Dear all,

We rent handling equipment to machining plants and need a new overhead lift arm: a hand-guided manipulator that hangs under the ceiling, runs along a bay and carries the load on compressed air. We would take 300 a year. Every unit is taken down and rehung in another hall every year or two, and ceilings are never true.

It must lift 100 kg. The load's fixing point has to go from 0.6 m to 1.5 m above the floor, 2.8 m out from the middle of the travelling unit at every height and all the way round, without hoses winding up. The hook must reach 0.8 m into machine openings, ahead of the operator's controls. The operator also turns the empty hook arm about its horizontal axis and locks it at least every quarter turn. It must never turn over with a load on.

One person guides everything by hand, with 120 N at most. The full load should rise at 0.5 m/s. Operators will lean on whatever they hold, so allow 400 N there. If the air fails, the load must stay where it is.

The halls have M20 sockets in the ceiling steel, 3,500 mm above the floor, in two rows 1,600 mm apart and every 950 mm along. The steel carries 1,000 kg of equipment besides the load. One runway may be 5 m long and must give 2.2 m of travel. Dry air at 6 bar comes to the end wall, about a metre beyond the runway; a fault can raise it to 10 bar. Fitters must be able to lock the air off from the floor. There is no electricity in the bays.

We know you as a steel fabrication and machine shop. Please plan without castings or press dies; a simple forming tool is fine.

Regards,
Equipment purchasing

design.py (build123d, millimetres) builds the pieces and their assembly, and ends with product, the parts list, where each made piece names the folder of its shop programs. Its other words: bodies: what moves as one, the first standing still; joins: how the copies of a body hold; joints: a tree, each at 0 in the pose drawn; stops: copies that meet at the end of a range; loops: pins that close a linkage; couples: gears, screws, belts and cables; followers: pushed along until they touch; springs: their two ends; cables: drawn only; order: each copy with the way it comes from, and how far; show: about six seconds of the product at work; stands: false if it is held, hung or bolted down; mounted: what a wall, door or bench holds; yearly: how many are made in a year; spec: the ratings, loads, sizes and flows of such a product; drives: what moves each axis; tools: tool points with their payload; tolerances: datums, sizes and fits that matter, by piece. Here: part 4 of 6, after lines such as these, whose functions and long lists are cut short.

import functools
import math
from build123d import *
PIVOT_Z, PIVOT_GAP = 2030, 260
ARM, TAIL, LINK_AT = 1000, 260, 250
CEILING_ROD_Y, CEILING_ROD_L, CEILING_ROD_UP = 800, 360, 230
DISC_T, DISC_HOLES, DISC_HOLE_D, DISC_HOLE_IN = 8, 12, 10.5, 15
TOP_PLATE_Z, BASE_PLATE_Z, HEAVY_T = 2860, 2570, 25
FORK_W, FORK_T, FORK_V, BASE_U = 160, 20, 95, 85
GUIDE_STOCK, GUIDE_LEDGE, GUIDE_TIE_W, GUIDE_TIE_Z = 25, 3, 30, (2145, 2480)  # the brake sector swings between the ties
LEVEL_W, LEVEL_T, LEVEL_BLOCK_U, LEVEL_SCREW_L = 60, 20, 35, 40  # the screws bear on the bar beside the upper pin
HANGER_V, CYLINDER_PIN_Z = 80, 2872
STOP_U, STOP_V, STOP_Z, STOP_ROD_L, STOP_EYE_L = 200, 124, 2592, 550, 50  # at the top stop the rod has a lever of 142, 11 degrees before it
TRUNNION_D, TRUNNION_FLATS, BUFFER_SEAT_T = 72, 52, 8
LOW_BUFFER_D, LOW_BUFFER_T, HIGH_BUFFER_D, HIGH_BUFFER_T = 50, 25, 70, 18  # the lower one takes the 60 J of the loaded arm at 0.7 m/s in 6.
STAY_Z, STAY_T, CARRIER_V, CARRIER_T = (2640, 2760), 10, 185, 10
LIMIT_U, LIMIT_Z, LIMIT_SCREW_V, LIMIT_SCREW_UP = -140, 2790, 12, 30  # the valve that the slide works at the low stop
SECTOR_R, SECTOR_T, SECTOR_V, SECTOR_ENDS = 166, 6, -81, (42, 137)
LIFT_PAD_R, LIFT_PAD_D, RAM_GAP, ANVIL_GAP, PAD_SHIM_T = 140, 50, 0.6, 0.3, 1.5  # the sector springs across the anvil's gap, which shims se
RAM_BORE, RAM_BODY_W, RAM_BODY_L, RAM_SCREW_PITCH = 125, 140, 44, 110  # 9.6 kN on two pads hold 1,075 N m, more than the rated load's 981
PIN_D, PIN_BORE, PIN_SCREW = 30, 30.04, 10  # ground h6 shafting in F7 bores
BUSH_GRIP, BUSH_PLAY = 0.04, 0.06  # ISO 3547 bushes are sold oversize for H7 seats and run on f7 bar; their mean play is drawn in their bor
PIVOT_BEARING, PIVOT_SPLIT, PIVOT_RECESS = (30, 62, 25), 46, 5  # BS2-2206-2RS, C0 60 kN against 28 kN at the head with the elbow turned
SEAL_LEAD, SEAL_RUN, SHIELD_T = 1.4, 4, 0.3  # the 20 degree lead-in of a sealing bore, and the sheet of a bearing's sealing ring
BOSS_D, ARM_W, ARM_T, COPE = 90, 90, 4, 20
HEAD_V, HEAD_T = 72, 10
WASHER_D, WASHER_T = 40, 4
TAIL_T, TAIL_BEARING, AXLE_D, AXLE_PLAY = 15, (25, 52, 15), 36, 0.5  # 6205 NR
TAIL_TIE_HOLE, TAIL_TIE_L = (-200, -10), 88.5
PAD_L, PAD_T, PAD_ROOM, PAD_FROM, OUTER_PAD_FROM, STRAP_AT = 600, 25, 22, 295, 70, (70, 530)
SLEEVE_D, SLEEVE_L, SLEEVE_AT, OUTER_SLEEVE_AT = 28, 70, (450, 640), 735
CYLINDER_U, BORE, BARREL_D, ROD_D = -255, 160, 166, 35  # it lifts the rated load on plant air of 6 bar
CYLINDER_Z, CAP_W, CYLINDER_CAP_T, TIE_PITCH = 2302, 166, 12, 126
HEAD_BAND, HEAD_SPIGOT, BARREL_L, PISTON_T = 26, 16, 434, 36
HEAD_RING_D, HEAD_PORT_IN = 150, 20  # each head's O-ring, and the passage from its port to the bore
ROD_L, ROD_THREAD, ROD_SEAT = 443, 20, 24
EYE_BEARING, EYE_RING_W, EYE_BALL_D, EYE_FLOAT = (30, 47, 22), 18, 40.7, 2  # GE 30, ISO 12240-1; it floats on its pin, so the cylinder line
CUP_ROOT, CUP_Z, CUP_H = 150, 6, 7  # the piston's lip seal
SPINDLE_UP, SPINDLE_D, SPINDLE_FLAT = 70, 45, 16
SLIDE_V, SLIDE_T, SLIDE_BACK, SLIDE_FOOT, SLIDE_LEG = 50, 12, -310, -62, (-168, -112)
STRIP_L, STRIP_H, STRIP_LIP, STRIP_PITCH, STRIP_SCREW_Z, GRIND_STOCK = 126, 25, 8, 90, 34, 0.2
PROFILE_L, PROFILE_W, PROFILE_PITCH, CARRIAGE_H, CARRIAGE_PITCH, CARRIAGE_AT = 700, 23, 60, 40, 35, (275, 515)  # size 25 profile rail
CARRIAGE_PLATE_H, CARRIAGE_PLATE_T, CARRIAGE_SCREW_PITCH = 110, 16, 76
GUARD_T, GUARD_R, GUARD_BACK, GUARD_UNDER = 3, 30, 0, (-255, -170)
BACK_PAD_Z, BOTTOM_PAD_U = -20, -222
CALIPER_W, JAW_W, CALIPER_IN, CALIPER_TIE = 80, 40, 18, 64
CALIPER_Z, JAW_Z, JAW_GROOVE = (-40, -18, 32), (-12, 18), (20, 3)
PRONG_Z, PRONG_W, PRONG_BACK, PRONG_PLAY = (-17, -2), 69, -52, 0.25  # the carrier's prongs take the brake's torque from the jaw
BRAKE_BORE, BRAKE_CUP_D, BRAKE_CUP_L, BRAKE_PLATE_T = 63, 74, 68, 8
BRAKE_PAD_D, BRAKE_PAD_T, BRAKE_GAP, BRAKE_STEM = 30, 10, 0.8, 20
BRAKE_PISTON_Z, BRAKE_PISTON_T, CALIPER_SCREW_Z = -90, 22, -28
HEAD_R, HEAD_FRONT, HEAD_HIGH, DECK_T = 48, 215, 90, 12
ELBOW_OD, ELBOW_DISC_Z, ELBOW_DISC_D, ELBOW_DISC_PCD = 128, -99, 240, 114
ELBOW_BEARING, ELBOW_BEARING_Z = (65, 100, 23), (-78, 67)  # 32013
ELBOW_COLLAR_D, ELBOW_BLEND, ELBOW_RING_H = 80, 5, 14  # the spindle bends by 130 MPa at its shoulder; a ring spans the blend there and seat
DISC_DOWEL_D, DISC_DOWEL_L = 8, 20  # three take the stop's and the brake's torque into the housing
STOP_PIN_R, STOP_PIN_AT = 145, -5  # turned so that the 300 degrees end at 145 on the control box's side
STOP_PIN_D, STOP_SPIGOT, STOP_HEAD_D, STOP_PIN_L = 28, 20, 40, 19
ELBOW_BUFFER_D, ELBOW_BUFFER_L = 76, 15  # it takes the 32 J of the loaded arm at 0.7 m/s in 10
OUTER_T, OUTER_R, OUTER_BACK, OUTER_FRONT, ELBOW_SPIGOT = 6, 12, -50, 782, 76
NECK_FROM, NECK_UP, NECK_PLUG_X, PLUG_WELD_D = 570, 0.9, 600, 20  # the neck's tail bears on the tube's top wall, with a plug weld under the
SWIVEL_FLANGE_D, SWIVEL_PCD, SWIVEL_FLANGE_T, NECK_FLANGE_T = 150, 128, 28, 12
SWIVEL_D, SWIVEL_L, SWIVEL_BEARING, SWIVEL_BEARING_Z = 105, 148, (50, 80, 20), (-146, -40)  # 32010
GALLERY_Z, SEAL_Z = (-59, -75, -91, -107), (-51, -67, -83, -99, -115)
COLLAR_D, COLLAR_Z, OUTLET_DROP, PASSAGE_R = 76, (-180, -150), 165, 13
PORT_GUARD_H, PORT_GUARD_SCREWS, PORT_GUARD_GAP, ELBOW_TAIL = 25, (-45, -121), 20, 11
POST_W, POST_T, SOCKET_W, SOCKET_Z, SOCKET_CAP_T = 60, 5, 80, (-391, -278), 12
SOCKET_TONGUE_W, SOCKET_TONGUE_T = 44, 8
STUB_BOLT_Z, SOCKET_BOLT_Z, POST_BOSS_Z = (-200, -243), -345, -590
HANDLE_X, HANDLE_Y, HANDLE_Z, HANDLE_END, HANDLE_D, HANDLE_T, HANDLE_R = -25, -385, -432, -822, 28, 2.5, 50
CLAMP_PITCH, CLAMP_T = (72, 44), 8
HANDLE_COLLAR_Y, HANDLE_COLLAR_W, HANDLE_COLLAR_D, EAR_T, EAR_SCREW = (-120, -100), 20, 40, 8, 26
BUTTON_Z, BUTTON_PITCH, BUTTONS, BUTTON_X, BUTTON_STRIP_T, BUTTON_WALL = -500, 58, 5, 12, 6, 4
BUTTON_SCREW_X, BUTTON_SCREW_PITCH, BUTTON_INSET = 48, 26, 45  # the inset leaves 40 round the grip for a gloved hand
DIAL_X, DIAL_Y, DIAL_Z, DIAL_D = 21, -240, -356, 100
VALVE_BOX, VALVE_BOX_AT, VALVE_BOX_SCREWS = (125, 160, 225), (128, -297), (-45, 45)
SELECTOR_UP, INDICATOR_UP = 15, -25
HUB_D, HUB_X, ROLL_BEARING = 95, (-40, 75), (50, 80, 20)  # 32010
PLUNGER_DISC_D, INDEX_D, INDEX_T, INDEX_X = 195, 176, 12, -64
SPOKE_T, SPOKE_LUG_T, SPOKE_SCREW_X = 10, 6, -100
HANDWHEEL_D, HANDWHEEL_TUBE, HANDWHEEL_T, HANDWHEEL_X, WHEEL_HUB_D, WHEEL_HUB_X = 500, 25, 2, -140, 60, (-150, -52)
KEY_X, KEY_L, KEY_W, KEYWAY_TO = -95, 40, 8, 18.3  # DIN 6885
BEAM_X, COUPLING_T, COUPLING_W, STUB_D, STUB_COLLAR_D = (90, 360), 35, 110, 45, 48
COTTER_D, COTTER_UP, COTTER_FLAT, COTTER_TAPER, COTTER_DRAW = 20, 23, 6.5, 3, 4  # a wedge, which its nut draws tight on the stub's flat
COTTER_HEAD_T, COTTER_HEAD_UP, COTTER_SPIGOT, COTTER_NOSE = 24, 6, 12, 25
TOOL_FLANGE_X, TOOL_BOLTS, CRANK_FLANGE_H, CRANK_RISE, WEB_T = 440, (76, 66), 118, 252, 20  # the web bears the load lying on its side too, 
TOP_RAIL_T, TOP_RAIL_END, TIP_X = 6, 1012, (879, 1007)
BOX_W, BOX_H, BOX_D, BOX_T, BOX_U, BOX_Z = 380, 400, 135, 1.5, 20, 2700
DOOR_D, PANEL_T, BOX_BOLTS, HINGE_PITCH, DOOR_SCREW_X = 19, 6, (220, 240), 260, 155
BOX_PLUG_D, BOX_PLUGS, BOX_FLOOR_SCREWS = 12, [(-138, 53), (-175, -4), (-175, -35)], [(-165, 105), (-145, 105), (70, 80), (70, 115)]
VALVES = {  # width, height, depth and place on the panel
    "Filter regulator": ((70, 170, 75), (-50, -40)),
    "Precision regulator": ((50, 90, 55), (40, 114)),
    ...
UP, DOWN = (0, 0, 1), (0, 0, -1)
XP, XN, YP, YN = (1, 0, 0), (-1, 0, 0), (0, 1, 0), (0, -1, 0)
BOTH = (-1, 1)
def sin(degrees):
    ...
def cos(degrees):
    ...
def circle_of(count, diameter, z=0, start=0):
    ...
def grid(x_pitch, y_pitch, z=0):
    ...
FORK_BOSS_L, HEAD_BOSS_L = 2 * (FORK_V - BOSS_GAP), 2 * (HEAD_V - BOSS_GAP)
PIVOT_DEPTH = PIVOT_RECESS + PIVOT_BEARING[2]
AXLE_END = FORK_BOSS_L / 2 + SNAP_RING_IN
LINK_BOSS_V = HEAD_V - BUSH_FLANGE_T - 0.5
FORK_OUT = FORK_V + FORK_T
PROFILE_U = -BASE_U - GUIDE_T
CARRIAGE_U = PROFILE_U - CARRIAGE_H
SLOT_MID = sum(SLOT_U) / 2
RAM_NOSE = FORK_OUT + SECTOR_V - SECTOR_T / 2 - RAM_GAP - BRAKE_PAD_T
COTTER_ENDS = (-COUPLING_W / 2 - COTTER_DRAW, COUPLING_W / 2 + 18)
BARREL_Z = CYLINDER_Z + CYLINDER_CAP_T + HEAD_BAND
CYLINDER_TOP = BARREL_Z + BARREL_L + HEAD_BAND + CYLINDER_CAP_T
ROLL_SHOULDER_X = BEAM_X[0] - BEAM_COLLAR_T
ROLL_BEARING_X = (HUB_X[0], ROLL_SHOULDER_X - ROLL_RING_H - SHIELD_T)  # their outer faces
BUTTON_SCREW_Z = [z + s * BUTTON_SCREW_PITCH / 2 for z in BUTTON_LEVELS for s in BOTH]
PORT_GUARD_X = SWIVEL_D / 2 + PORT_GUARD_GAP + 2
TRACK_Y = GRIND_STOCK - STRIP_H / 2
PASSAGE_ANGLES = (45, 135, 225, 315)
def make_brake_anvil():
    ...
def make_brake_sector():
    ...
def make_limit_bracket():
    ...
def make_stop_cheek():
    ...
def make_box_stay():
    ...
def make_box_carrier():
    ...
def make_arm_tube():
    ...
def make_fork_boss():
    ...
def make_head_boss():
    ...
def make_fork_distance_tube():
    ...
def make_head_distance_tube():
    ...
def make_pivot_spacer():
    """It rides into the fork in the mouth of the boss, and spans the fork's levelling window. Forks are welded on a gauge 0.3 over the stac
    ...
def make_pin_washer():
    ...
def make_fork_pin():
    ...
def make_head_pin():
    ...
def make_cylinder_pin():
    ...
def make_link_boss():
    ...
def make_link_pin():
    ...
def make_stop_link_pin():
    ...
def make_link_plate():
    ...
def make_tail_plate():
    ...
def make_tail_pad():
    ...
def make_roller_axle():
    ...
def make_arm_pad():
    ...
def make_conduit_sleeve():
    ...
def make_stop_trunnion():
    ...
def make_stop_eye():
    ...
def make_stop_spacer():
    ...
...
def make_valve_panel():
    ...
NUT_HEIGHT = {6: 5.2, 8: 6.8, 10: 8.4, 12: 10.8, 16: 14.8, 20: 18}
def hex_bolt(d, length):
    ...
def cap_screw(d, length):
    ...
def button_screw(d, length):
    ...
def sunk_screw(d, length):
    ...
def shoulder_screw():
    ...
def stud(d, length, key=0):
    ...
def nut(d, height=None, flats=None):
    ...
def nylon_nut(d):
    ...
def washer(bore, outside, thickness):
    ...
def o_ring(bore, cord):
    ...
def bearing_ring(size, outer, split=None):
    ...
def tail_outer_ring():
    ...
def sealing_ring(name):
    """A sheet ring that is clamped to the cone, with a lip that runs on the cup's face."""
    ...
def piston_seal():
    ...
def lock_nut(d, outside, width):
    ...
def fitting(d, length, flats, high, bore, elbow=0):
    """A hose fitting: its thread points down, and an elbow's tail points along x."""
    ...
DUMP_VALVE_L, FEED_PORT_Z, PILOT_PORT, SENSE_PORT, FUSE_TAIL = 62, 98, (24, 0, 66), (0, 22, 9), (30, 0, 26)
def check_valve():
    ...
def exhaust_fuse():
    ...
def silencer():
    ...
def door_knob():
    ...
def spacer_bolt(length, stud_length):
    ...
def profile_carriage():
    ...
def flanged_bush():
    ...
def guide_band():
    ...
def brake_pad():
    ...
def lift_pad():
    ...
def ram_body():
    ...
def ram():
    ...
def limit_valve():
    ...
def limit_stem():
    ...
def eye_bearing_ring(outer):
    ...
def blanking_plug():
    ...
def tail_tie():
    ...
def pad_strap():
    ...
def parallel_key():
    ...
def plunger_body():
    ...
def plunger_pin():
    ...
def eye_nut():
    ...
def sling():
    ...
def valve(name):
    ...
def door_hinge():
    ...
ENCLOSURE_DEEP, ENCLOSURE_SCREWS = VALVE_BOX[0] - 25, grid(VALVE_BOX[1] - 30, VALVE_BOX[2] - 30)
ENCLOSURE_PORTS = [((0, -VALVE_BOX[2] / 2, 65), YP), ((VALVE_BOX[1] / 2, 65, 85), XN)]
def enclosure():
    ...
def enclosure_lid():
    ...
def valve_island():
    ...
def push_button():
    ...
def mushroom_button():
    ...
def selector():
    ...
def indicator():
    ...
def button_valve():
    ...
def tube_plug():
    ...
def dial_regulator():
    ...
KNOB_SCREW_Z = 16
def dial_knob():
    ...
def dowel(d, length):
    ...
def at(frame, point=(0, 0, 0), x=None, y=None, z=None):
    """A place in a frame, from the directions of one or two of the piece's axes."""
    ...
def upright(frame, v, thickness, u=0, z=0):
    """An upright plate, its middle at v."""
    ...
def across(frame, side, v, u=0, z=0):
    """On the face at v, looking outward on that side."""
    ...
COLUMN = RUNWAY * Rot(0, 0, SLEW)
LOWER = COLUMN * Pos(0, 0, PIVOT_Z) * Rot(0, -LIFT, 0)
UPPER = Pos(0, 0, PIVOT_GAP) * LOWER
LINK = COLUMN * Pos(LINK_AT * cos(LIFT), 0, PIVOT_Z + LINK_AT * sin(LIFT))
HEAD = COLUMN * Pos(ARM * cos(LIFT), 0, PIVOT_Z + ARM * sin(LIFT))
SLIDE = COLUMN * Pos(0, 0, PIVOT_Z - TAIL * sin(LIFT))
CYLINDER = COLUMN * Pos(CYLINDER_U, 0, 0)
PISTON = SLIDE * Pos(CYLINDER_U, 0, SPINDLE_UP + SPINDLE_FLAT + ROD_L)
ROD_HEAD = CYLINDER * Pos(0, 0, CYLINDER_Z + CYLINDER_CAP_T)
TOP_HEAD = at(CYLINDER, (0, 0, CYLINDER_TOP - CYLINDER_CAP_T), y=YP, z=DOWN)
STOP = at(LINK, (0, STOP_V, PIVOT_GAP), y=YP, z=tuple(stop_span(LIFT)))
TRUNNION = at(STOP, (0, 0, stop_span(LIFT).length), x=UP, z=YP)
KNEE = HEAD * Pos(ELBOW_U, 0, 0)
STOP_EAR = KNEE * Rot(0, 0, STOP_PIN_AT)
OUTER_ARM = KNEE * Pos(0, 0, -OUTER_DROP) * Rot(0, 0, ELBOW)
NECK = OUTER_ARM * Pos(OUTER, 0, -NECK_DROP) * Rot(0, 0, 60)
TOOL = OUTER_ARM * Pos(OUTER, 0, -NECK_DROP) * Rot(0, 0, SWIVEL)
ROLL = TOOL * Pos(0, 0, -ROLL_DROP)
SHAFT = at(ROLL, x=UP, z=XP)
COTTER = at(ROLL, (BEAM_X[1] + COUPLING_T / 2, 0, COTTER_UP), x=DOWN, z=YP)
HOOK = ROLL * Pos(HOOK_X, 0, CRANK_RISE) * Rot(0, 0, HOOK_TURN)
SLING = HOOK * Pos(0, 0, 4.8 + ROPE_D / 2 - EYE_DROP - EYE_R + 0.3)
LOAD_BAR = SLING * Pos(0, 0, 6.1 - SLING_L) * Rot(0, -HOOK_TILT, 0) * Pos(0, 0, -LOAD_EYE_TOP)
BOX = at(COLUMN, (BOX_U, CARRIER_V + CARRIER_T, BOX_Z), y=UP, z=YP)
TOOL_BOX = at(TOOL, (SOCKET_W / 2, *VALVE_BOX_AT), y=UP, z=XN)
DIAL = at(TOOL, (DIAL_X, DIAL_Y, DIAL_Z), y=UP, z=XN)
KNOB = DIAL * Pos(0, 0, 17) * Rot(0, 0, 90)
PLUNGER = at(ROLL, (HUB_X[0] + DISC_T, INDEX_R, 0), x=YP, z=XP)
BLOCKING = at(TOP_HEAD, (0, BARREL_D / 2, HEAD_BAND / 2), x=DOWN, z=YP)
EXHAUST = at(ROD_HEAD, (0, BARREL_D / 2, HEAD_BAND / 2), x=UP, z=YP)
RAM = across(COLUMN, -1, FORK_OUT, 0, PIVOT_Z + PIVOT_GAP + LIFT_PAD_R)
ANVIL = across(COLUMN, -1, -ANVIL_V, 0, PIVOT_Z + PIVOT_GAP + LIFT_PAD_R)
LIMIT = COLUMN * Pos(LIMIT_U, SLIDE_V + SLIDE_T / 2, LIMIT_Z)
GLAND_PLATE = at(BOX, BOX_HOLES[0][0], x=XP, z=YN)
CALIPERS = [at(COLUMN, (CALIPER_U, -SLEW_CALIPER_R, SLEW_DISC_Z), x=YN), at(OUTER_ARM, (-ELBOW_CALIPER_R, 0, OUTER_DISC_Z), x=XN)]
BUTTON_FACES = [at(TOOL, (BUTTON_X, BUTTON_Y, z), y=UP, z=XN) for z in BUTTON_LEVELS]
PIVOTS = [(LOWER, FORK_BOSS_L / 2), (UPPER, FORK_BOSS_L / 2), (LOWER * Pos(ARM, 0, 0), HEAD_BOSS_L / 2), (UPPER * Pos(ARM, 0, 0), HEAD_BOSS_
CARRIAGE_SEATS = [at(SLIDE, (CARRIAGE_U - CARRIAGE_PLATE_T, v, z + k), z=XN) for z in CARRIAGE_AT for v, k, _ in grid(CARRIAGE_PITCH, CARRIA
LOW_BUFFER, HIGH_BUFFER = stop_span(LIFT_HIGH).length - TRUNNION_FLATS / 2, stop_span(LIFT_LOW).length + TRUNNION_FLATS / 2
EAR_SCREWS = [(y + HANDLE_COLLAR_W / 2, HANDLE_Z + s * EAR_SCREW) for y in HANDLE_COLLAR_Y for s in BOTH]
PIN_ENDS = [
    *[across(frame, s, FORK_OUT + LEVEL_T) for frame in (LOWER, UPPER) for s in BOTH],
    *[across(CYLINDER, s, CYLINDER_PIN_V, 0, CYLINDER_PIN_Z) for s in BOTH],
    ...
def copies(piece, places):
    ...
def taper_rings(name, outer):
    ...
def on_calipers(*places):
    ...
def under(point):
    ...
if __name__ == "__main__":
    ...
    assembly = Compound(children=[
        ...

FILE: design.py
        at(COLUMN, (-BASE_U - GUIDE_STOCK, 0, LIMIT_Z), x=XN, y=UP) * make_limit_bracket(),  # Limit bracket-1
        *copies(cap_screw(6, 16), [at(COLUMN, (-BASE_U - GUIDE_STOCK - 5, s * LIMIT_SCREW_V, LIMIT_Z + LIMIT_SCREW_UP), z=XN) for s in BOTH]),  # Limit bracket screw
        LIMIT * limit_valve(),  # Limit valve-1
        LIMIT * limit_stem(),  # Limit valve stem-1
        *copies(nut(16, 8), [LIMIT * Pos(0, 0, 5), LIMIT * under((0, 0, 0))]),  # Limit valve nut
        at(RAM, (0, 0, -FORK_OUT), z=DOWN) * make_brake_anvil(),  # Brake anvil-1
        ANVIL * washer(10.5, 45, PAD_SHIM_T),  # Pad shim-1
        *copies(lift_pad(), [ANVIL * Pos(0, 0, PAD_SHIM_T), RAM * under((0, 0, -RAM_NOSE))]),  # Lift brake pad
        RAM * ram_body(),  # Lift brake cylinder-1
        RAM * ram(),  # Lift brake ram-1
        *copies(cap_screw(8, 55), [RAM * Pos(p) for p in grid(RAM_SCREW_PITCH, RAM_SCREW_PITCH, RAM_BODY_L)]),  # Lift brake screw, thread lock
        upright(COLUMN, FORK_V - HEAVY_T / 2, HEAVY_T, 0, BASE_PLATE_Z) * make_stop_cheek(),  # Stop cheek-1
        *copies(make_box_stay(), [COLUMN * Pos(0, 0, z) for z in STAY_Z]),  # Box stay
        BOX * Pos(0, 0, -CARRIER_T) * make_box_carrier(),  # Box carrier-1

        BOX * make_control_box(),  # Control box-1
        BOX * Pos(0, 0, BOX_T) * make_valve_panel(),  # Valve panel-1
        *copies(hex_bolt(8, 16), [BOX * Pos(p) for p in grid(*BOX_BOLTS, BOX_T + PANEL_T)]),  # Box bolt
        BOX * Pos(*VALVES["Filter regulator"][1], BOX_T + PANEL_T) * valve("Filter regulator"),  # Filter regulator-1
        BOX * Pos(*VALVES["Precision regulator"][1], BOX_T + PANEL_T) * valve("Precision regulator"),  # Precision regulator-1
        BOX * Pos(*VALVES["Relay valve"][1], BOX_T + PANEL_T) * valve("Relay valve"),  # Relay valve-1
        BOX * Pos(*VALVES["Shuttle valve"][1], BOX_T + PANEL_T) * valve("Shuttle valve"),  # Shuttle valve-1
        BOX * Pos(*VALVES["Brake valve"][1], BOX_T + PANEL_T) * valve("Brake valve"),  # Brake valve-1
        BOX * Pos(*VALVES["Stop valve"][1], BOX_T + PANEL_T) * valve("Stop valve"),  # Stop valve-1
        BOX * Pos(*VALVES["Changeover valve"][1], BOX_T + PANEL_T) * valve("Changeover valve"),  # Changeover valve-1
        BOX * Pos(*VALVES["Pressure comparator"][1], BOX_T + PANEL_T) * valve("Pressure comparator"),  # Pressure comparator-1
        BOX * Pos(*VALVES["Brake bleed"][1], BOX_T + PANEL_T) * valve("Brake bleed"),  # Brake bleed-1
        BOX * Pos(*VALVES["Brake booster"][1], BOX_T + PANEL_T) * valve("Brake booster"),  # Brake booster-1
        *copies(cap_screw(5, 12), [BOX * Pos(p) for name in VALVES for p in valve_screws(name, BOX_T + PANEL_T + 7)]),  # Valve screw
        GLAND_PLATE * make_gland_plate(),  # Gland plate-1
        *copies(button_screw(3.5, 9.5), [at(BOX, p, z=YN) for p in gland_plate_holes(-BOX_H / 2 - BOX_T)]),  # Gland plate screw
        *copies(button_screw(3.5, 9.5), [at(BOX, (x, -BOX_H / 2, z), z=YN) for x, z in BOX_FLOOR_SCREWS]),  # Blanking screw
        *copies(blanking_plug(), [BOX * Pos(x, y) for x, y in BOX_PLUGS]),  # Blanking plug
        *copies(fitting(25, 9, 30, 24, 20.4), [GLAND_PLATE * Pos(0, 0, BOX_T)] + [at(box, p, z=tuple(-Vector(way))) for box, holes in ((BOX, BOX_HOLES[1:]), (TOOL_BOX, ENCLOSURE_PORTS)) for p, way in holes]),  # Gland
        *copies(nut(25, 6, 30), [at(BOX, Vector(p) + Vector(way) * BOX_T, z=way) for p, way in BOX_HOLES]),  # Gland nut
        BOX * Pos(DOOR_SCREW_X, 0, BOX_T + PANEL_T) * spacer_bolt(BOX_D + DOOR_D - 2 * BOX_T - PANEL_T, 5.5),  # Door post-1
        at(BOX, (0, 0, BOX_D + DOOR_D), y=YP, z=DOWN) * make_box_door(),  # Box door-1
        BOX * Pos(DOOR_SCREW_X, 0, BOX_D + DOOR_D) * door_knob(),  # Door screw-1
        *copies(door_hinge(), [at(BOX, (-BOX_W / 2, s * HINGE_PITCH / 2, BOX_D), x=UP, z=XN) for s in BOTH]),  # Door hinge
        *copies(button_screw(3.5, 9.5), [at(BOX, p, z=XN) for z in (BOX_D - 10, BOX_D + 9) for p in hinge_holes(-BOX_W / 2 - 4, z)]),  # Hinge screw

        CYLINDER * Pos(0, 0, CYLINDER_Z) * make_rod_cap(),  # Rod cap-1
        ROD_HEAD * make_rod_head(),  # Rod head-1
        ROD_HEAD * washer(ROD_D, 45, 7),  # Rod seal-1
        ROD_HEAD * Pos(0, 0, 12) * washer(ROD_D + BUSH_PLAY, ROD_D + 4 + BUSH_GRIP, 30),  # Rod bush-1
        CYLINDER * Pos(0, 0, BARREL_Z) * make_cylinder_barrel(),  # Cylinder barrel-1
        TOP_HEAD * make_top_head(),  # Top head-1
        *copies(o_ring(HEAD_RING_D, 5), [ROD_HEAD * Pos(0, 0, HEAD_BAND + 8.3), TOP_HEAD * Pos(0, 0, HEAD_BAND + 8.3)]),  # Cylinder O-ring
        CYLINDER * Pos(0, 0, CYLINDER_TOP - CYLINDER_CAP_T) * make_top_cap(),  # Top cap-1
        upright(CYLINDER, 0, FORK_T, 0, CYLINDER_PIN_Z) * make_cylinder_lug(),  # Cylinder lug-1
        across(CYLINDER, 1, 0, 0, CYLINDER_PIN_Z) * eye_bearing_ring(True),  # Eye bearing outer-1
        across(CYLINDER, 1, 0, 0, CYLINDER_PIN_Z) * eye_bearing_ring(False),  # Eye bearing inner-1
        *copies(make_eye_spacer(), [across(CYLINDER, s, EYE_BEARING[2] / 2 + EYE_FLOAT, 0, CYLINDER_PIN_Z) for s in BOTH]),  # Eye spacer
        across(CYLINDER, 1, 0, 0, CYLINDER_PIN_Z) * make_cylinder_pin(),  # Cylinder pin-1
        *copies(stud(10, CYLINDER_TOP - CYLINDER_Z + 24), [CYLINDER * Pos(p) for p in grid(TIE_PITCH, TIE_PITCH, CYLINDER_TOP + 12)]),  # Tie rod
        *copies(nut(10), [CYLINDER * Pos(p) for z in (CYLINDER_Z - NUT_HEIGHT[10], CYLINDER_TOP) for p in grid(TIE_PITCH, TIE_PITCH, z)]),  # Tie rod nut
        BLOCKING * check_valve(),  # Check valve-1
        EXHAUST * exhaust_fuse(),  # Exhaust fuse-1
        at(EXHAUST, FUSE_TAIL, z=XP) * silencer(),  # Silencer-1
        PISTON * make_piston(),  # Piston-1
        PISTON * Pos(0, 0, CUP_Z) * piston_seal(),  # Piston seal-1
        PISTON * Pos(0, 0, 20.25) * guide_band(),  # Piston guide band-1
        PISTON * Pos(0, 0, -ROD_L) * make_piston_rod(),  # Piston rod-1
        PISTON * Pos(0, 0, 15.4) * o_ring(20, 2),  # Rod O-ring-1
        PISTON * Pos(0, 0, PISTON_T) * nut(20),  # Piston nut, thread lock-1

        at(SLIDE, (CYLINDER_U, 0, SPINDLE_UP), x=UP, z=YP) * make_cross_spindle(),  # Cross spindle-1
        *copies(make_slide_plate(), [upright(SLIDE, s * (SLIDE_V + SLIDE_T / 2), SLIDE_T) for s in BOTH]),  # Slide plate
        *copies(make_slot_strip(), [at(SLIDE, (SLOT_MID, s * (SLIDE_V + (SLIDE_T + STRIP_LIP) / 2), k * (AXLE_D / 2 - TRACK_Y)), x=(0, s, 0), y=(0, 0, k)) for s in BOTH for k in BOTH]),  # Slot strip
        *copies(sunk_screw(6, 20), [across(SLIDE, s, SLIDE_V + SLIDE_T + STRIP_LIP, SLOT_MID + u, z) for s in BOTH for u, z, _ in grid(STRIP_PITCH, 2 * STRIP_SCREW_Z)]),  # Strip screw
        *copies(profile_carriage(), [SLIDE * Pos(PROFILE_U, 0, z) for z in CARRIAGE_AT]),  # Rail carriage
        *copies(make_carriage_plate(), [SLIDE * Pos(CARRIAGE_U - CARRIAGE_PLATE_T / 2, 0, z) for z in CARRIAGE_AT]),  # Carriage plate
        *copies(washer(6.4, 12, 1.6), CARRIAGE_SEATS),  # Carriage washer
        *copies(cap_screw(6, 25), [seat * Pos(0, 0, 1.6) for seat in CARRIAGE_SEATS]),  # Carriage screw
        *copies(cap_screw(8, 25), [across(SLIDE, s, SLIDE_V + SLIDE_T, CARRIAGE_U - CARRIAGE_PLATE_T / 2, z + k * CARRIAGE_SCREW_PITCH / 2) for s in BOTH for z in CARRIAGE_AT for k in BOTH]),  # Slide plate screw
        upright(SLIDE, 0, 0) * make_slide_guard(),  # Slide guard-1
        *copies(button_screw(5, 10), [at(SLIDE, (SLIDE_BACK - GUARD_T, s * (SLIDE_V + SLIDE_T / 2), GUARD_BACK), z=XN) for s in BOTH] + [SLIDE * under((u, s * (SLIDE_V + SLIDE_T / 2), SLIDE_FOOT - GUARD_T)) for u in GUARD_UNDER for s in BOTH]),  # Guard screw
        at(SLIDE, (SLIDE_BACK - GUARD_T, 0, BACK_PAD_Z), x=UP, z=XN) * make_back_pad(),  # Back pad-1
        at(SLIDE, (BOTTOM_PAD_U, 0, SLIDE_FOOT - GUARD_T), x=XP, z=DOWN) * make_bottom_pad(),  # Bottom pad-1

        *copies(make_arm_tube(), [at(frame, x=UP, z=XP) for frame in (LOWER, UPPER)]),  # Arm tube
        *copies(make_fork_boss(), [across(frame, 1, 0) for frame, _ in PIVOTS[:2]]),  # Fork boss
        *copies(make_head_boss(), [across(frame, 1, 0) for frame, _ in PIVOTS[2:]]),  # Head boss
        *copies(make_link_boss(), [across(frame, 1, 0, LINK_AT) for frame in (LOWER, UPPER)]),  # Link boss
        *copies(flanged_bush(), [across(frame, s, LINK_BOSS_V, LINK_AT) for frame in (LOWER, UPPER) for s in BOTH]),  # Link bush
        *copies(bearing_ring(PIVOT_BEARING, True, PIVOT_SPLIT), [across(frame, s, half - PIVOT_DEPTH) for frame, half in PIVOTS for s in BOTH]),  # Pivot bearing outer
        *copies(bearing_ring(PIVOT_BEARING, False, PIVOT_SPLIT), [across(frame, s, half - PIVOT_DEPTH) for frame, half in PIVOTS for s in BOTH]),  # Pivot bearing inner
        *copies(make_fork_distance_tube(), [across(frame, 1, 0) for frame, _ in PIVOTS[:2]]),  # Fork distance tube
        *copies(make_head_distance_tube(), [across(frame, 1, 0) for frame, _ in PIVOTS[2:]]),  # Head distance tube
        *copies(make_pivot_spacer(), [across(frame, s, half - PIVOT_RECESS) for frame, half in PIVOTS for s in BOTH]),  # Pivot spacer
        *copies(make_fork_pin(), [across(frame, 1, 0) for frame, _ in PIVOTS[:2]]),  # Fork pin
        *copies(make_head_pin(), [across(frame, 1, 0) for frame, _ in PIVOTS[2:]]),  # Head pin
        *copies(make_pin_washer(), PIN_ENDS),  # Pin washer
        *copies(hex_bolt(PIN_SCREW, 20), [end * Pos(0, 0, WASHER_T) for end in PIN_ENDS]),  # Pin screw, thread lock
        *copies(make_tail_plate(), [upright(LOWER, s * (FORK_BOSS_L - TAIL_T) / 2, TAIL_T) for s in BOTH]),  # Tail plate
        *copies(make_tail_pad(), [upright(LOWER, s * (FORK_BOSS_L + 3) / 2, 3) for s in BOTH]),  # Tail pad
        *copies(tail_tie(), [at(LOWER, (TAIL_TIE_HOLE[0], s * (FORK_BOSS_L - TAIL_T + 3) / 2, TAIL_TIE_HOLE[1] - 5.5), y=UP, z=XP) for s in BOTH]),  # Tail tie

        upright(UPPER, SECTOR_V, SECTOR_T) * make_brake_sector(),  # Brake sector-1
        *copies(tail_outer_ring(), [across(LOWER, s, AXLE_END - TAIL_BEARING[2], -TAIL) for s in BOTH]),  # Tail bearing outer
        *copies(bearing_ring(TAIL_BEARING, False, 37), [across(LOWER, s, AXLE_END - TAIL_BEARING[2], -TAIL) for s in BOTH]),  # Tail bearing inner
        across(LOWER, 1, 0, -TAIL) * make_roller_axle(),  # Roller axle-1
        *copies(washer(10.5, 30, 2.5), [across(LOWER, s, AXLE_END, -TAIL) for s in BOTH]),  # Axle washer
        *copies(hex_bolt(PIN_SCREW, 20), [across(LOWER, s, AXLE_END + 2.5, -TAIL) for s in BOTH]),  # Axle screw, thread lock
        *copies(make_arm_pad(), [at(frame, (x + PAD_L / 2, 0, 0), y=UP, z=XP) for frame, x in ((LOWER, PAD_FROM), (OUTER_ARM, OUTER_PAD_FROM))]),  # Arm pad
        *copies(pad_strap(), [at(frame, (x + k, 0, 0), y=UP, z=XP) for frame, x in ((LOWER, PAD_FROM), (OUTER_ARM, OUTER_PAD_FROM)) for k in STRAP_AT]),  # Pad strap
        *copies(make_conduit_sleeve(), [at(LOWER, (x, 0, (ARM_W + SLEEVE_D) / 2), z=XP) for x in SLEEVE_AT] + [at(OUTER_ARM, (OUTER_SLEEVE_AT, 0, -(ARM_W + SLEEVE_D) / 2), z=XP)]),  # Conduit sleeve

        *copies(make_link_plate(), [at(LINK, (0, -HEAD_V, PIVOT_GAP), y=DOWN, z=YN), across(LINK, 1, HEAD_V)]),  # Link plate
        across(LINK, -1, 0) * make_link_pin(),  # Link pin-1
        across(LINK, 1, 0, 0, PIVOT_GAP) * make_stop_link_pin(),  # Stop link pin-1
        across(LINK, 1, HEAD_V + HEAD_T, 0, PIVOT_GAP) * make_stop_spacer(),  # Stop spacer-1
        upright(STOP, 0, HEAVY_T) * make_stop_eye(),  # Stop eye-1
        STOP * Pos(0, 0, STOP_EYE_L - 21 + STOP_ROD_L) * stud(16, STOP_ROD_L),  # Stop rod-1
        *copies(nut(16, 8), [STOP * Pos(0, 0, z) for z in (STOP_EYE_L, LOW_BUFFER - LOW_BUFFER_T - BUFFER_SEAT_T - 8, HIGH_BUFFER + HIGH_BUFFER_T + BUFFER_SEAT_T)]),  # Stop nut
        *copies(make_buffer_seat(), [STOP * Pos(0, 0, z) for z in (LOW_BUFFER - LOW_BUFFER_T - BUFFER_SEAT_T, HIGH_BUFFER + HIGH_BUFFER_T)]),  # Buffer seat
        STOP * Pos(0, 0, LOW_BUFFER - LOW_BUFFER_T) * washer(16, LOW_BUFFER_D, LOW_BUFFER_T),  # Lower buffer-1
        STOP * Pos(0, 0, HIGH_BUFFER) * washer(16, HIGH_BUFFER_D, HIGH_BUFFER_T),  # Upper buffer-1
        TRUNNION * make_stop_trunnion(),  # Stop trunnion-1

        *copies(make_head_plate(), [upright(HEAD, s * (HEAD_V + HEAD_T / 2), HEAD_T) for s in BOTH]),  # Head plate
        *copies(make_head_deck(), [KNEE * Pos(0, 0, z) for z in (-HEAD_R, HEAD_HIGH - DECK_T)]),  # Head deck
        at(HEAD, (HEAD_FRONT - 4, 0, (HEAD_HIGH - HEAD_R) / 2), x=YP, y=UP) * make_head_front(),  # Head front-1
        STOP_EAR * make_elbow_housing(),  # Elbow housing-1
        STOP_EAR * Pos(0, 0, ELBOW_DISC_Z) * make_elbow_disc(),  # Elbow brake disc-1
        *copies(sunk_screw(6, 16), [STOP_EAR * under(p) for p in circle_of(6, ELBOW_DISC_PCD, ELBOW_DISC_Z)]),  # Elbow disc screw
        *copies(dowel(DISC_DOWEL_D, DISC_DOWEL_L), [STOP_EAR * Pos(p) for p in circle_of(3, ELBOW_DISC_PCD, ELBOW_DISC_Z, 30)]),  # Elbow disc dowel
        STOP_EAR * under((STOP_PIN_R, 0, ELBOW_DISC_Z)) * make_elbow_stop_pin(),  # Elbow stop pin-1
        STOP_EAR * under((STOP_PIN_R, 0, ELBOW_DISC_Z - 1)) * washer(STOP_PIN_D, ELBOW_BUFFER_D, ELBOW_BUFFER_L),  # Elbow buffer-1
        STOP_EAR * Pos(STOP_PIN_R, 0, ELBOW_DISC_Z + DISC_T) * washer(10.5, 28, WASHER_T),  # Stop pin washer-1
        STOP_EAR * Pos(STOP_PIN_R, 0, ELBOW_DISC_Z + DISC_T + WASHER_T) * cap_screw(10, 25),  # Stop pin screw, thread lock-1
        KNEE * Pos(0, 0, ELBOW_DISC_Z + DISC_T) * washer(ELBOW_COLLAR_D, ELBOW_BEARING[1], 10),  # Elbow seal-1
        *taper_rings("Elbow", True),  # Elbow bearing cup
        *taper_rings("Elbow", False),  # Elbow bearing cone
        KNEE * Pos(0, 0, ELBOW_BEARING_Z[1] + ELBOW_BEARING[2]) * sealing_ring("Elbow"),  # Elbow sealing ring-1
        KNEE * Pos(0, 0, ELBOW_BEARING_Z[1] + ELBOW_BEARING[2] + SHIELD_T) * lock_nut(65, 85, 12),  # Elbow lock nut-1

        KNEE * make_elbow_spindle(),  # Elbow spindle-1
        KNEE * Pos(0, 0, ELBOW_BEARING_Z[0] - ELBOW_RING_H) * make_elbow_support_ring(),  # Elbow support ring-1
        at(OUTER_ARM, y=UP, z=XP) * make_outer_tube(),  # Outer tube-1
        at(OUTER_ARM, (OUTER_BACK, 0, 0), y=UP, z=XN) * make_outer_back_plate(),  # Outer back plate-1
        at(OUTER_ARM, (OUTER_FRONT, 0, 0), y=UP, z=XP) * make_outer_front_plate(),  # Outer front plate-1
        OUTER_ARM * Pos(NECK_FROM, 0, NECK_UP) * make_gooseneck(),  # Gooseneck-1
        NECK * make_neck_flange(),  # Neck flange-1

        *copies(make_caliper_carrier(), on_calipers(Pos(0, 0, PRONG_Z[0]))),  # Caliper carrier
        *copies(make_caliper_body(), CALIPERS),  # Caliper body
        *copies(shoulder_screw(), on_calipers(*[at(Location(), (CALIPER_W / 2, s * JAW_W / 2, CALIPER_SCREW_Z), z=XP) for s in BOTH])),  # Caliper screw
        *copies(brake_pad(), on_calipers(under((0, 0, JAW_Z[1])), Pos(0, 0, -BRAKE_GAP - BRAKE_PAD_T))),  # Brake pad
        *copies(cap_screw(6, 20), on_calipers(Pos(0, 0, CALIPER_Z[2]))),  # Pad screw, thread lock
        *copies(stud(6, 16, 3), on_calipers(Pos(0, 0, 6 - BRAKE_GAP - BRAKE_PAD_T))),  # Pad stud, thread lock
        *copies(make_brake_piston(), on_calipers(Pos(0, 0, BRAKE_PISTON_Z))),  # Brake piston
        *copies(o_ring(56, 3.5), on_calipers(Pos(0, 0, BRAKE_PISTON_Z + 10.35))),  # Brake O-ring
        *copies(make_brake_spring(), on_calipers(Pos(0, 0, BRAKE_PISTON_Z + BRAKE_PISTON_T))),  # Brake spring
        *copies(make_brake_cup(), on_calipers(Pos(0, 0, CALIPER_Z[0] - BRAKE_CUP_L))),  # Brake cup
        *copies(stud(8, 16, 4), on_calipers(under((0, 0, BRAKE_PISTON_Z - 16)))),  # Brake adjuster, thread seal
        *copies(make_brake_plate(), on_calipers(under((0, 0, CALIPER_Z[0] - BRAKE_CUP_L)))),  # Brake plate
        *copies(cap_screw(6, 90), on_calipers(*[under(p) for p in grid(CALIPER_TIE, CALIPER_TIE, CALIPER_Z[0] - BRAKE_CUP_L - BRAKE_PLATE_T)])),  # Brake tie screw
        *copies(fitting(5, 4, 9, 15, 2.5, 12), on_calipers(at(Location(), (0, -BRAKE_CUP_D / 2, CALIPER_Z[0] - BRAKE_CUP_L + 15), x=XN, z=YN))
                + [at(NECK, (SWIVEL_D / 2, 0, z), x=YP, z=XP) for z in GALLERY_Z] + [TOOL * Rot(0, 0, a) * at(Location(), (COLLAR_D / 2, 0, -OUTLET_DROP), x=YP, z=XP) for a in PASSAGE_ANGLES]),  # Tube elbow

        NECK * make_swivel_housing(),  # Swivel housing-1
        *copies(cap_screw(8, 40), [NECK * under(p) for p in circle_of(6, SWIVEL_PCD, -SWIVEL_FLANGE_T, 30)]),  # Swivel screw
        *copies(washer(4.3, 8, PORT_GUARD_GAP), [at(NECK, (SWIVEL_D / 2, 0, z), z=XP) for z in PORT_GUARD_SCREWS]),  # Port guard spacer
        at(NECK, (PORT_GUARD_X, 0, 0), y=XN, z=UP) * make_port_guard(),  # Port guard-1
        *copies(cap_screw(4, 30), [at(NECK, (PORT_GUARD_X, 0, z), z=XP) for z in PORT_GUARD_SCREWS]),  # Port guard screw
        *taper_rings("Swivel", True),  # Swivel bearing cup
        *taper_rings("Swivel", False),  # Swivel bearing cone
        TOOL * make_swivel_shaft(),  # Swivel shaft-1
        TOOL * under((0, 0, SWIVEL_BEARING_Z[0])) * sealing_ring("Swivel"),  # Swivel sealing ring-1
        *copies(o_ring(44, 3.5), [TOOL * Pos(0, 0, z) for z in SEAL_Z]),  # Swivel O-ring
        *copies(stud(14, 10, 7), [TOOL * Pos(PASSAGE_R * cos(a), PASSAGE_R * sin(a), -5) for a in PASSAGE_ANGLES]),  # Passage plug
        TOOL * Pos(0, 0, SWIVEL_BEARING_Z[1] + SWIVEL_BEARING[2]) * lock_nut(50, 70, 11),  # Swivel lock nut-1

        TOOL * make_upper_post(),  # Upper post-1
        *copies(hex_bolt(10, 75), [at(TOOL, (-POST_W / 2, 0, z), z=XN) for z in STUB_BOLT_Z]),  # Stub bolt
        *copies(nylon_nut(10), [at(TOOL, (POST_W / 2, 0, z), z=XP) for z in STUB_BOLT_Z]),  # Stub nut
        TOOL * Pos(0, 0, SOCKET_Z[1]) * make_socket_cap(),  # Socket cap-1
        TOOL * make_post_socket(),  # Post socket-1
        at(TOOL, (-SOCKET_W / 2, 0, 0), y=UP, z=XN) * make_socket_tongue(),  # Socket tongue-1
        at(TOOL, (SOCKET_W / 2, 0, SOCKET_BOLT_Z), z=XP) * hex_bolt(16, 120),  # Socket bolt-1
        at(TOOL, (-SOCKET_W / 2 - SOCKET_TONGUE_T, 0, SOCKET_BOLT_Z), z=XN) * nylon_nut(16),  # Socket nut-1
        TOOL * make_lower_post(),  # Lower post-1
        *copies(make_post_boss(), [across(TOOL, s, POST_W / 2, 0, POST_BOSS_Z) for s in BOTH]),  # Post boss
        SHAFT * make_roll_hub(),  # Roll hub-1
        upright(ROLL, 0, 10) * make_hub_gusset(),  # Hub gusset-1
        SHAFT * Pos(0, 0, HUB_X[0]) * make_plunger_disc(),  # Plunger disc-1
        PLUNGER * plunger_body(),  # Plunger body-1
        PLUNGER * plunger_pin(),  # Plunger pin-1
        at(TOOL, (SOCKET_W / 2, 0, 0), x=YP, y=UP) * make_valve_box_bracket(),  # Valve box bracket-1
        TOOL_BOX * enclosure(),  # Valve box-1
        TOOL_BOX * Pos(0, 0, 4) * valve_island(),  # Valve island-1
        *copies(cap_screw(6, 20), [TOOL_BOX * under((0, y, -6)) for y in VALVE_BOX_SCREWS]),  # Valve box screw
        TOOL_BOX * Pos(0, 0, ENCLOSURE_DEEP) * enclosure_lid(),  # Valve box lid-1
        *copies(cap_screw(5, 35), [TOOL_BOX * Pos(x, y, VALVE_BOX[0]) for x, y, _ in ENCLOSURE_SCREWS]),  # Lid screw
        TOOL_BOX * Pos(0, SELECTOR_UP, VALVE_BOX[0]) * selector(),  # Brake selector-1
        TOOL_BOX * Pos(0, INDICATOR_UP, VALVE_BOX[0]) * indicator(),  # Load indicator-1

        *copies(make_handle_clamp(), [across(TOOL, s, POST_W / 2, 0, HANDLE_Z) for s in BOTH]),  # Handle clamp
        *copies(cap_screw(8, 90), [across(TOOL, 1, -HANDLE_FROM, x, HANDLE_Z + z) for x, z, _ in grid(*CLAMP_PITCH)]),  # Clamp screw
        *copies(nylon_nut(8), [across(TOOL, -1, -HANDLE_FROM, x, HANDLE_Z + z) for x, z, _ in grid(*CLAMP_PITCH)]),  # Clamp nut
        at(TOOL, (HANDLE_X, HANDLE_FROM, HANDLE_Z), x=YN) * make_handle_tube(),  # Handle tube-1
        TOOL * Pos(HANDLE_X, HANDLE_Y, HANDLE_END) * tube_plug(),  # Handle plug-1
        *copies(make_handle_collar(), [at(TOOL, (HANDLE_X, y, HANDLE_Z), x=(e, 0, 0), z=YP) for e in BOTH for y in HANDLE_COLLAR_Y]),  # Handle collar
        *copies(cap_screw(6, 25), [at(TOOL, (HANDLE_X + EAR_T, y, z), z=XP) for y, z in EAR_SCREWS]),  # Collar screw
        *copies(nylon_nut(6), [at(TOOL, (HANDLE_X - EAR_T, y, z), x=YP, z=XN) for y, z in EAR_SCREWS]),  # Collar nut
        upright(TOOL, HANDLE_Y, BUTTON_STRIP_T) * make_button_strip(),  # Button strip-1
        TOOL * Pos(BUTTON_SCREW_X, HANDLE_Y + (BUTTON_STRIP_T + BUTTON_INSET) / 2, 0) * make_button_spacer(),  # Button spacer-1
        *copies(make_button_holder(), [at(face, y=DOWN, z=YP) for face in BUTTON_FACES]),  # Button holder
        *copies(cap_screw(4, 55), [across(TOOL, -1, BUTTON_STRIP_T / 2 - HANDLE_Y, BUTTON_SCREW_X, z) for z in BUTTON_SCREW_Z]),  # Holder screw
        *copies(button_valve(), [face * at(Location(), (0, 0, -BUTTON_WALL), y=YP, z=DOWN) for face in BUTTON_FACES]),  # Button valve
        BUTTON_FACES[0] * push_button(),  # Push button, load-1
        BUTTON_FACES[1] * push_button(),  # Push button, unload-1
        BUTTON_FACES[2] * mushroom_button(),  # Mushroom button, stop-1
        BUTTON_FACES[3] * mushroom_button(),  # Mushroom button, enable-1
        BUTTON_FACES[4] * push_button(),  # Push button, roll-1
        at(TOOL, (DIAL_X + 4, DIAL_Y, HANDLE_Z + HANDLE_D / 2), x=XN, y=UP) * make_dial_bracket(),  # Dial bracket-1
        DIAL * make_dial(),  # Dial-1
        DIAL * Pos(0, 0, -4) * dial_regulator(),  # Dial regulator-1
        DIAL * Pos(0, 0, 3) * nut(20, 10),  # Dial nut-1
        KNOB * dial_knob(),  # Dial knob-1
        at(KNOB, (-4 - 12, 0, KNOB_SCREW_Z), z=XN) * stud(4, 12, 2),  # Knob screw-1

        *taper_rings("Roll", True),  # Roll bearing cup
        *taper_rings("Roll", False),  # Roll bearing cone
        SHAFT * make_roll_shaft(),  # Roll shaft-1
        SHAFT * under((0, 0, ROLL_SHOULDER_X)) * make_roll_support_ring(),  # Roll support ring-1
        *copies(sealing_ring("Roll"), [SHAFT * under((0, 0, ROLL_BEARING_X[0])), SHAFT * Pos(0, 0, ROLL_BEARING_X[1])]),  # Roll sealing ring
        SHAFT * under((0, 0, HUB_X[0] - SHIELD_T)) * lock_nut(50, 70, 11),  # Roll lock nut-1
        at(ROLL, (KEY_X, 0, 11), x=XP) * parallel_key(),  # Wheel key-1
        SHAFT * make_wheel_hub(),  # Handwheel hub-1
        SHAFT * Pos(0, 0, INDEX_X) * make_index_disc(),  # Index disc-1
        at(ROLL, (HANDWHEEL_X - SPOKE_T / 2, 0, 0), x=YP, z=XP) * make_wheel_spoke(),  # Handwheel spoke-1
        *copies(make_spoke_lug(), [at(ROLL, (0, 0, s * WHEEL_HUB_D / 2), x=XP, z=(0, 0, s)) for s in BOTH]),  # Spoke lug
        *copies(hex_bolt(8, 16), [at(ROLL, (SPOKE_SCREW_X, 0, s * (WHEEL_HUB_D / 2 + SPOKE_LUG_T)), z=(0, 0, s)) for s in BOTH]),  # Lug screw, thread lock
        at(ROLL, (HANDWHEEL_X, 0, 0), x=YP, z=XP) * make_handwheel_rim(),  # Handwheel rim-1
        SHAFT * make_tool_beam(),  # Tool beam-1
        ROLL * Pos(BEAM_X[1] + COUPLING_T / 2, 0, 0) * make_coupling_block(),  # Coupling block-1
        at(COTTER, (-COTTER_HEAD_UP, 0, COTTER_ENDS[0]), x=XN, z=DOWN) * make_cotter_head(),  # Cotter head-1
        COTTER * make_cotter(),  # Cotter-1
        COTTER * Pos(0, 0, COUPLING_W / 2) * washer(10.5, 28, WASHER_T),  # Cotter washer-1
        COTTER * Pos(0, 0, COUPLING_W / 2 + WASHER_T) * nylon_nut(10),  # Cotter nut-1
        SHAFT * Rot(0, 0, COTTER_TAPER) * make_coupling_stub(),  # Coupling stub-1
        SHAFT * Pos(0, 0, TOOL_FLANGE_X - 15) * make_stub_flange(),  # Stub flange-1
        SHAFT * Pos(0, 0, TOOL_FLANGE_X) * make_crank_flange(),  # Crank flange-1
        *copies(hex_bolt(10, 50), [SHAFT * Pos(p) for p in grid(*TOOL_BOLTS[::-1], TOOL_FLANGE_X + 20)]),  # Crank bolt
        *copies(nylon_nut(10), [SHAFT * under(p) for p in grid(*TOOL_BOLTS[::-1], TOOL_FLANGE_X - 15)]),  # Crank nut
        upright(ROLL, 0, WEB_T) * make_crank_web(),  # Crank web-1
        upright(ROLL, 0, 0) * make_top_rail(),  # Top rail-1
        ROLL * Pos(0, 0, CRANK_RISE + TOP_RAIL_T) * make_tip_plate(),  # Tip plate-1
        HOOK * Pos(0, 0, TOP_RAIL_T + 10) * hex_bolt(10, 30),  # Eye bolt, thread lock-1
        at(HOOK, x=XP, z=DOWN) * eye_nut(),  # Eye nut-1
        at(SLING, x=YP, y=UP) * sling(),  # Sling-1
        upright(LOAD_BAR, 0, 12) * make_load_bar(),  # Load bar-1
        upright(LOAD_BAR, 0, 0) * make_load_claw(),  # Load claw-1
        upright(LOAD_BAR, 12, 6, 0, -6) * make_load_tongue(),  # Load tongue-1
        *copies(cap_screw(6, 16), [LOAD_BAR * under((x, 0, -6)) for x in LOAD_SCREWS]),  # Claw screw
    ])


# The product
YELLOW, RED, GREY, DARK, ZINC = "#e3c40a paint", "#b3170f paint", "#b4b8bc paint", "#33363a paint", "zinc steel"
S355, S235, C45, CRMO, SHAFTING, ALU = "structural steel S355", "mild steel S235", "steel C45", "alloy steel 42CrMo4", "hardened shaft steel", "aluminium 6061-T6"


def made(material, finish, *names):
    return {name: {"folder": name.lower().replace(" ", "_"), "material": material, "finish": finish} for name in names}


def standard(kind, *names, **more):
    return {name: {"bought": kind, **more} for name in names}


def bought(kind, material, finish, grams, *names, **more):
    return {name: {"bought": kind, "material": material, "finish": finish, "grams": grams, **more} for name in names}


def male(d, pitch, low, high):
    return {"male": True, "d": d, "pitch": pitch, "from": [0, 0, low], "to": [0, 0, high]}


def female(d, pitch, point, way, depth):
    return {"male": False, "d": d, "pitch": pitch, "from": list(point), "to": list(Vector(point) + Vector(way) * depth)}


def nos(name, *numbers):
    return [f"{name}-{k}" for k in numbers]


def upto(name, last, first=1):
    return nos(name, *range(first, last + 1))


def one(*names):
    return [f"{name}-1" for name in names]


def point(frame, *place):
    return list((frame * Pos(*(place or (0, 0, 0)))).position)


def way(frame, direction):
    return list(Vector(point(frame, *direction)) - frame.position)


PIECES = {
    **made(S355, GREY, "Rail", "Rail hanger", "Hanger plate", "Beam shoe", "Runway beam", "End stop", "Wire anchor", "Pulley bracket", "Inlet bracket", "Slide plate", "Carriage plate", "Brake sector",
           "Plunger disc", "Cotter head", "Load claw"),
    **made(S355, YELLOW, "Side member", "End beam", "Cross beam", "Centre plate", "Slew cap", "Slew housing", "Slew flange", "Slew spindle", "Top plate", "Cylinder hanger", "Caliper block",
           "Column tube", "Base plate", "Fork plate", "Levelling bar", "Levelling block", "Guide bar", "Guide tie", "Limit bracket", "Brake anvil", "Stop cheek", "Box stay", "Box carrier", "Arm tube", "Fork boss", "Head boss", "Link boss",
           "Link plate", "Tail plate", "Stop eye", "Cylinder barrel", "Rod cap", "Top cap", "Cylinder lug", "Eye spacer", "Head plate", "Head deck", "Head front", "Elbow housing",
           "Elbow spindle", "Outer tube", "Outer back plate", "Outer front plate", "Gooseneck", "Neck flange", "Caliper carrier"),
    **made(S355, RED, "Upper post", "Socket cap", "Post socket", "Socket tongue", "Valve box bracket", "Lower post", "Post boss", "Roll hub", "Hub gusset", "Handle clamp", "Roll shaft", "Handwheel hub", "Index disc",
           "Handwheel spoke", "Spoke lug", "Tool beam", "Coupling block", "Coupling stub", "Stub flange", "Crank flange", "Crank web", "Top rail", "Tip plate"),
    **made(S235, RED, "Handle tube", "Handle collar", "Button strip", "Button holder", "Dial bracket", "Handwheel rim"),
    **made(S235, GREY, "Conduit sleeve"),
    **made(S235, ZINC, "Holder sleeve", "Rail shim"),
    **made(S355, DARK, "Roller holder", "Striker plate", "Load tongue"),
    **made(S235, "black paint", "Slide guard"),
    **made(S355, "#e8401c paint", "Load bar"),
    **made(S355, ZINC, "Slew brake disc", "Elbow brake disc", "Valve panel", "Buffer seat"),
    **made("steel DC01", YELLOW, "Control box", "Box door"),
    **made("steel DC01", ZINC, "Gland plate"),
    **made(C45, ZINC, "Fork distance tube", "Head distance tube", "Pivot spacer", "Pin washer", "Stop spacer", "Elbow stop pin", "Stop trunnion"),
    **made(CRMO, YELLOW, "Cross spindle"),
    **made(CRMO, "blackened steel", "Roller axle", "Slot strip", "Swivel shaft", "Cotter"),
    **made(C45, "blackened steel", "Elbow support ring"),
    **made(SHAFTING, "steel", "Fork pin", "Head pin", "Cylinder pin", "Link pin"),
    **made(CRMO, "steel", "Stop link pin"),
    **made(SHAFTING, "chrome", "Piston rod"),
    **made(ALU, YELLOW, "Rod head", "Top head"),
    **made(ALU, RED, "Button spacer"),
    **made(ALU, "aluminium", "Piston", "Caliper body", "Brake cup", "Brake plate", "Brake piston", "Swivel housing", "Port guard", "Dial"),
    **made("spring steel", "steel", "Brake spring"),
    **made("ABS", "#e3c40a plastic", "Fork cover", "Hook spacer", "Cover hook"),
    **made("foam", "#e3c40a plastic", "Arm pad", "Tail pad", "Back pad", "Bottom pad"),
    **made(C45, "blackened steel", "Slew support ring", "Roll support ring"),

    **standard(f"ROD M20x{CEILING_ROD_L}", "Ceiling rod"), **standard(f"ROD M16x{STOP_ROD_L}", "Stop rod"), **standard(f"ROD M10x{CYLINDER_TOP - CYLINDER_Z + 24}", "Tie rod", finish=YELLOW),  # grade 8.8
    **standard("ISO4032 M20", "Ceiling nut"), **standard("ISO4032 M20x1.5", "Piston nut, thread lock"), **standard("ISO4032 M12", "Guide roller nut, thread lock"), **standard("ISO4032 M10", "Tie rod nut", finish=YELLOW), **standard("ISO4032 M6", "Wire nut"),
    **standard("ISO4035 M20x1.5", "Dial nut"), **standard("ISO4035 M16", "Stop nut"), **standard("ISO4035 M16x1.5", "Coupling nut", "Limit valve nut"), **standard("ISO4035 M12", "Levelling lock nut"),
    **standard("ISO7040 M20", "Wheel nut", "Ceiling lock nut"), **standard("ISO7040 M16", "Flange nut", "Socket nut"), **standard("ISO7040 M12", "Frame nut", "Plate nut"),
    **standard("ISO7040 M10", "End stop nut", "Holder nut", "Pulley nut", "Stub nut", "Crank nut", "Hanger nut", "Cotter nut"), **standard("ISO7040 M8", "Clamp nut", "Side member nut"), **standard("ISO7040 M6", "Collar nut"),
    **standard("ISO7089 M20", "Ceiling washer"), **standard("ISO7089 M16", "Flange washer"), **standard("ISO7089 M6", "Cover washer", "Carriage washer"),
    **standard("ISO4017 M20x90", "Wheel bolt"), **standard("ISO4017 M16x65", "Flange bolt"), **standard("ISO4017 M16x120", "Socket bolt"),
    **standard("ISO4017 M12x35", "Frame bolt"), **standard("ISO4017 M12x45", "Plate bolt"), **standard(f"ISO4017 M12x{LEVEL_SCREW_L}", "Levelling screw"), **standard("ISO4017 M12x75", "Guide roller bolt"),
    **standard("ISO4017 M10x20", "Pin screw, thread lock", "Axle screw, thread lock"), **standard("ISO4017 M10x30", "Eye bolt, thread lock"), **standard("ISO4017 M10x35", "End stop bolt"), **standard("ISO4017 M10x50", "Crank bolt"),
    **standard("ISO4017 M10x55", "Pulley bolt"), **standard("ISO4017 M10x75", "Stub bolt"), **standard("ISO4017 M10x100", "Holder bolt"),
    **standard("ISO4017 M8x16", "Anchor bolt", "Pulley bracket bolt, thread lock", "Box bolt", "Lug screw, thread lock"), **standard("ISO4017 M8x20", "Side member bolt"), **standard("ISO4017 M6x12", "Inlet bracket bolt"),
    **standard("ISO4762 M10x25", "Stop pin screw, thread lock"), **standard("ISO4762 M8x25", "Slide plate screw"), **standard("ISO4762 M8x40", "Swivel screw"), **standard("ISO4762 M8x90", "Clamp screw"),
    **standard("ISO4762 M6x16", "Slew cap screw", "Claw screw", "Limit bracket screw"), **standard("ISO4762 M6x20", "Profile rail screw", "Pad screw, thread lock", "Valve box screw"), **standard("ISO4762 M6x25", "Carriage screw", "Collar screw"),

    **standard("ISO4762 M8x55", "Lift brake screw, thread lock"), **standard("ISO4762 M6x90", "Brake tie screw"), **standard("ISO4762 M5x12", "Valve screw"), **standard("ISO4762 M5x30", "Union screw"), **standard("ISO4762 M5x35", "Lid screw"),
    **standard("ISO4762 M4x55", "Holder screw"), **standard("ISO4762 M4x30", "Port guard screw"),
    **standard("ISO10642 M10x40", "Hanger screw"), **standard("ISO10642 M8x20", "Slew disc screw"), **standard("ISO10642 M6x16", "Elbow disc screw"), **standard("ISO10642 M6x20", "Strip screw"),
    **standard("ISO7380 M6x12", "Cover screw"), **standard("ISO7380 M5x10", "Guard screw"), **standard("TAPPING 3.5x9.5", "Hinge screw", "Gland plate screw", "Blanking screw"),
    **standard("ISO4026 M8x16", "Brake adjuster, thread seal"), **standard("ISO4026 M6x16", "Pad stud, thread lock"), **standard("ISO4026 M4x12", "Knob screw"), **standard(f"ISO2338 {DISC_DOWEL_D}x{DISC_DOWEL_L}", "Elbow disc dowel"),
    **standard(f"ORING {HEAD_RING_D}x5", "Cylinder O-ring"), **standard("ORING 56x3.5", "Brake O-ring"), **standard("ORING 44x3.5", "Swivel O-ring"), **standard("ORING 20x2", "Rod O-ring"),

    **bought("ball bearing 6205-2RS NR with snap ring, 25 x 52 x 15", "steel", "steel", 66, "Tail bearing outer", "Tail bearing inner"),
    **bought("sealed spherical roller bearing BS2-2206-2RS, 30 x 62 x 25", "steel", "steel", 170, "Pivot bearing outer", "Pivot bearing inner"),
    **bought("spherical plain bearing GE 30 UK, PTFE-lined, 30 x 47 x 22", "steel", "steel", 80, "Eye bearing outer", "Eye bearing inner"),
    **bought("taper roller bearing 32016 X, 80 x 125 x 29", "steel", "steel", 640, "Slew bearing cup", "Slew bearing cone"),
    **bought("taper roller bearing 32013 X, 65 x 100 x 23", "steel", "steel", 320, "Elbow bearing cup", "Elbow bearing cone"),
    **bought("taper roller bearing 32010 X, 50 x 80 x 20", "steel", "steel", 185, "Swivel bearing cup", "Swivel bearing cone"),
    **bought("taper roller bearing 32010 X, 50 x 80 x 20", "steel", "steel", 185, "Roll bearing cup", "Roll bearing cone"),
    **bought("self-locking shaft nut M80x2", "steel", "steel", 400, "Slew lock nut", threads=[female(80, 2, (0, 0, 0), UP, 15)]),
    **bought("self-locking shaft nut M65x2", "steel", "steel", 200, "Elbow lock nut", threads=[female(65, 2, (0, 0, 0), UP, 12)]),
    **bought("self-locking shaft nut M50x1.5", "steel", "steel", 140, "Swivel lock nut", threads=[female(50, 1.5, (0, 0, 0), UP, 11)]),
    **bought("self-locking shaft nut M50x1.5", "steel", "steel", 140, "Roll lock nut", threads=[female(50, 1.5, (0, 0, 0), UP, 11)]),
    **bought("lip seal 100 x 125 x 10, NBR", "rubber NBR", "black rubber", 80, "Slew seal"),
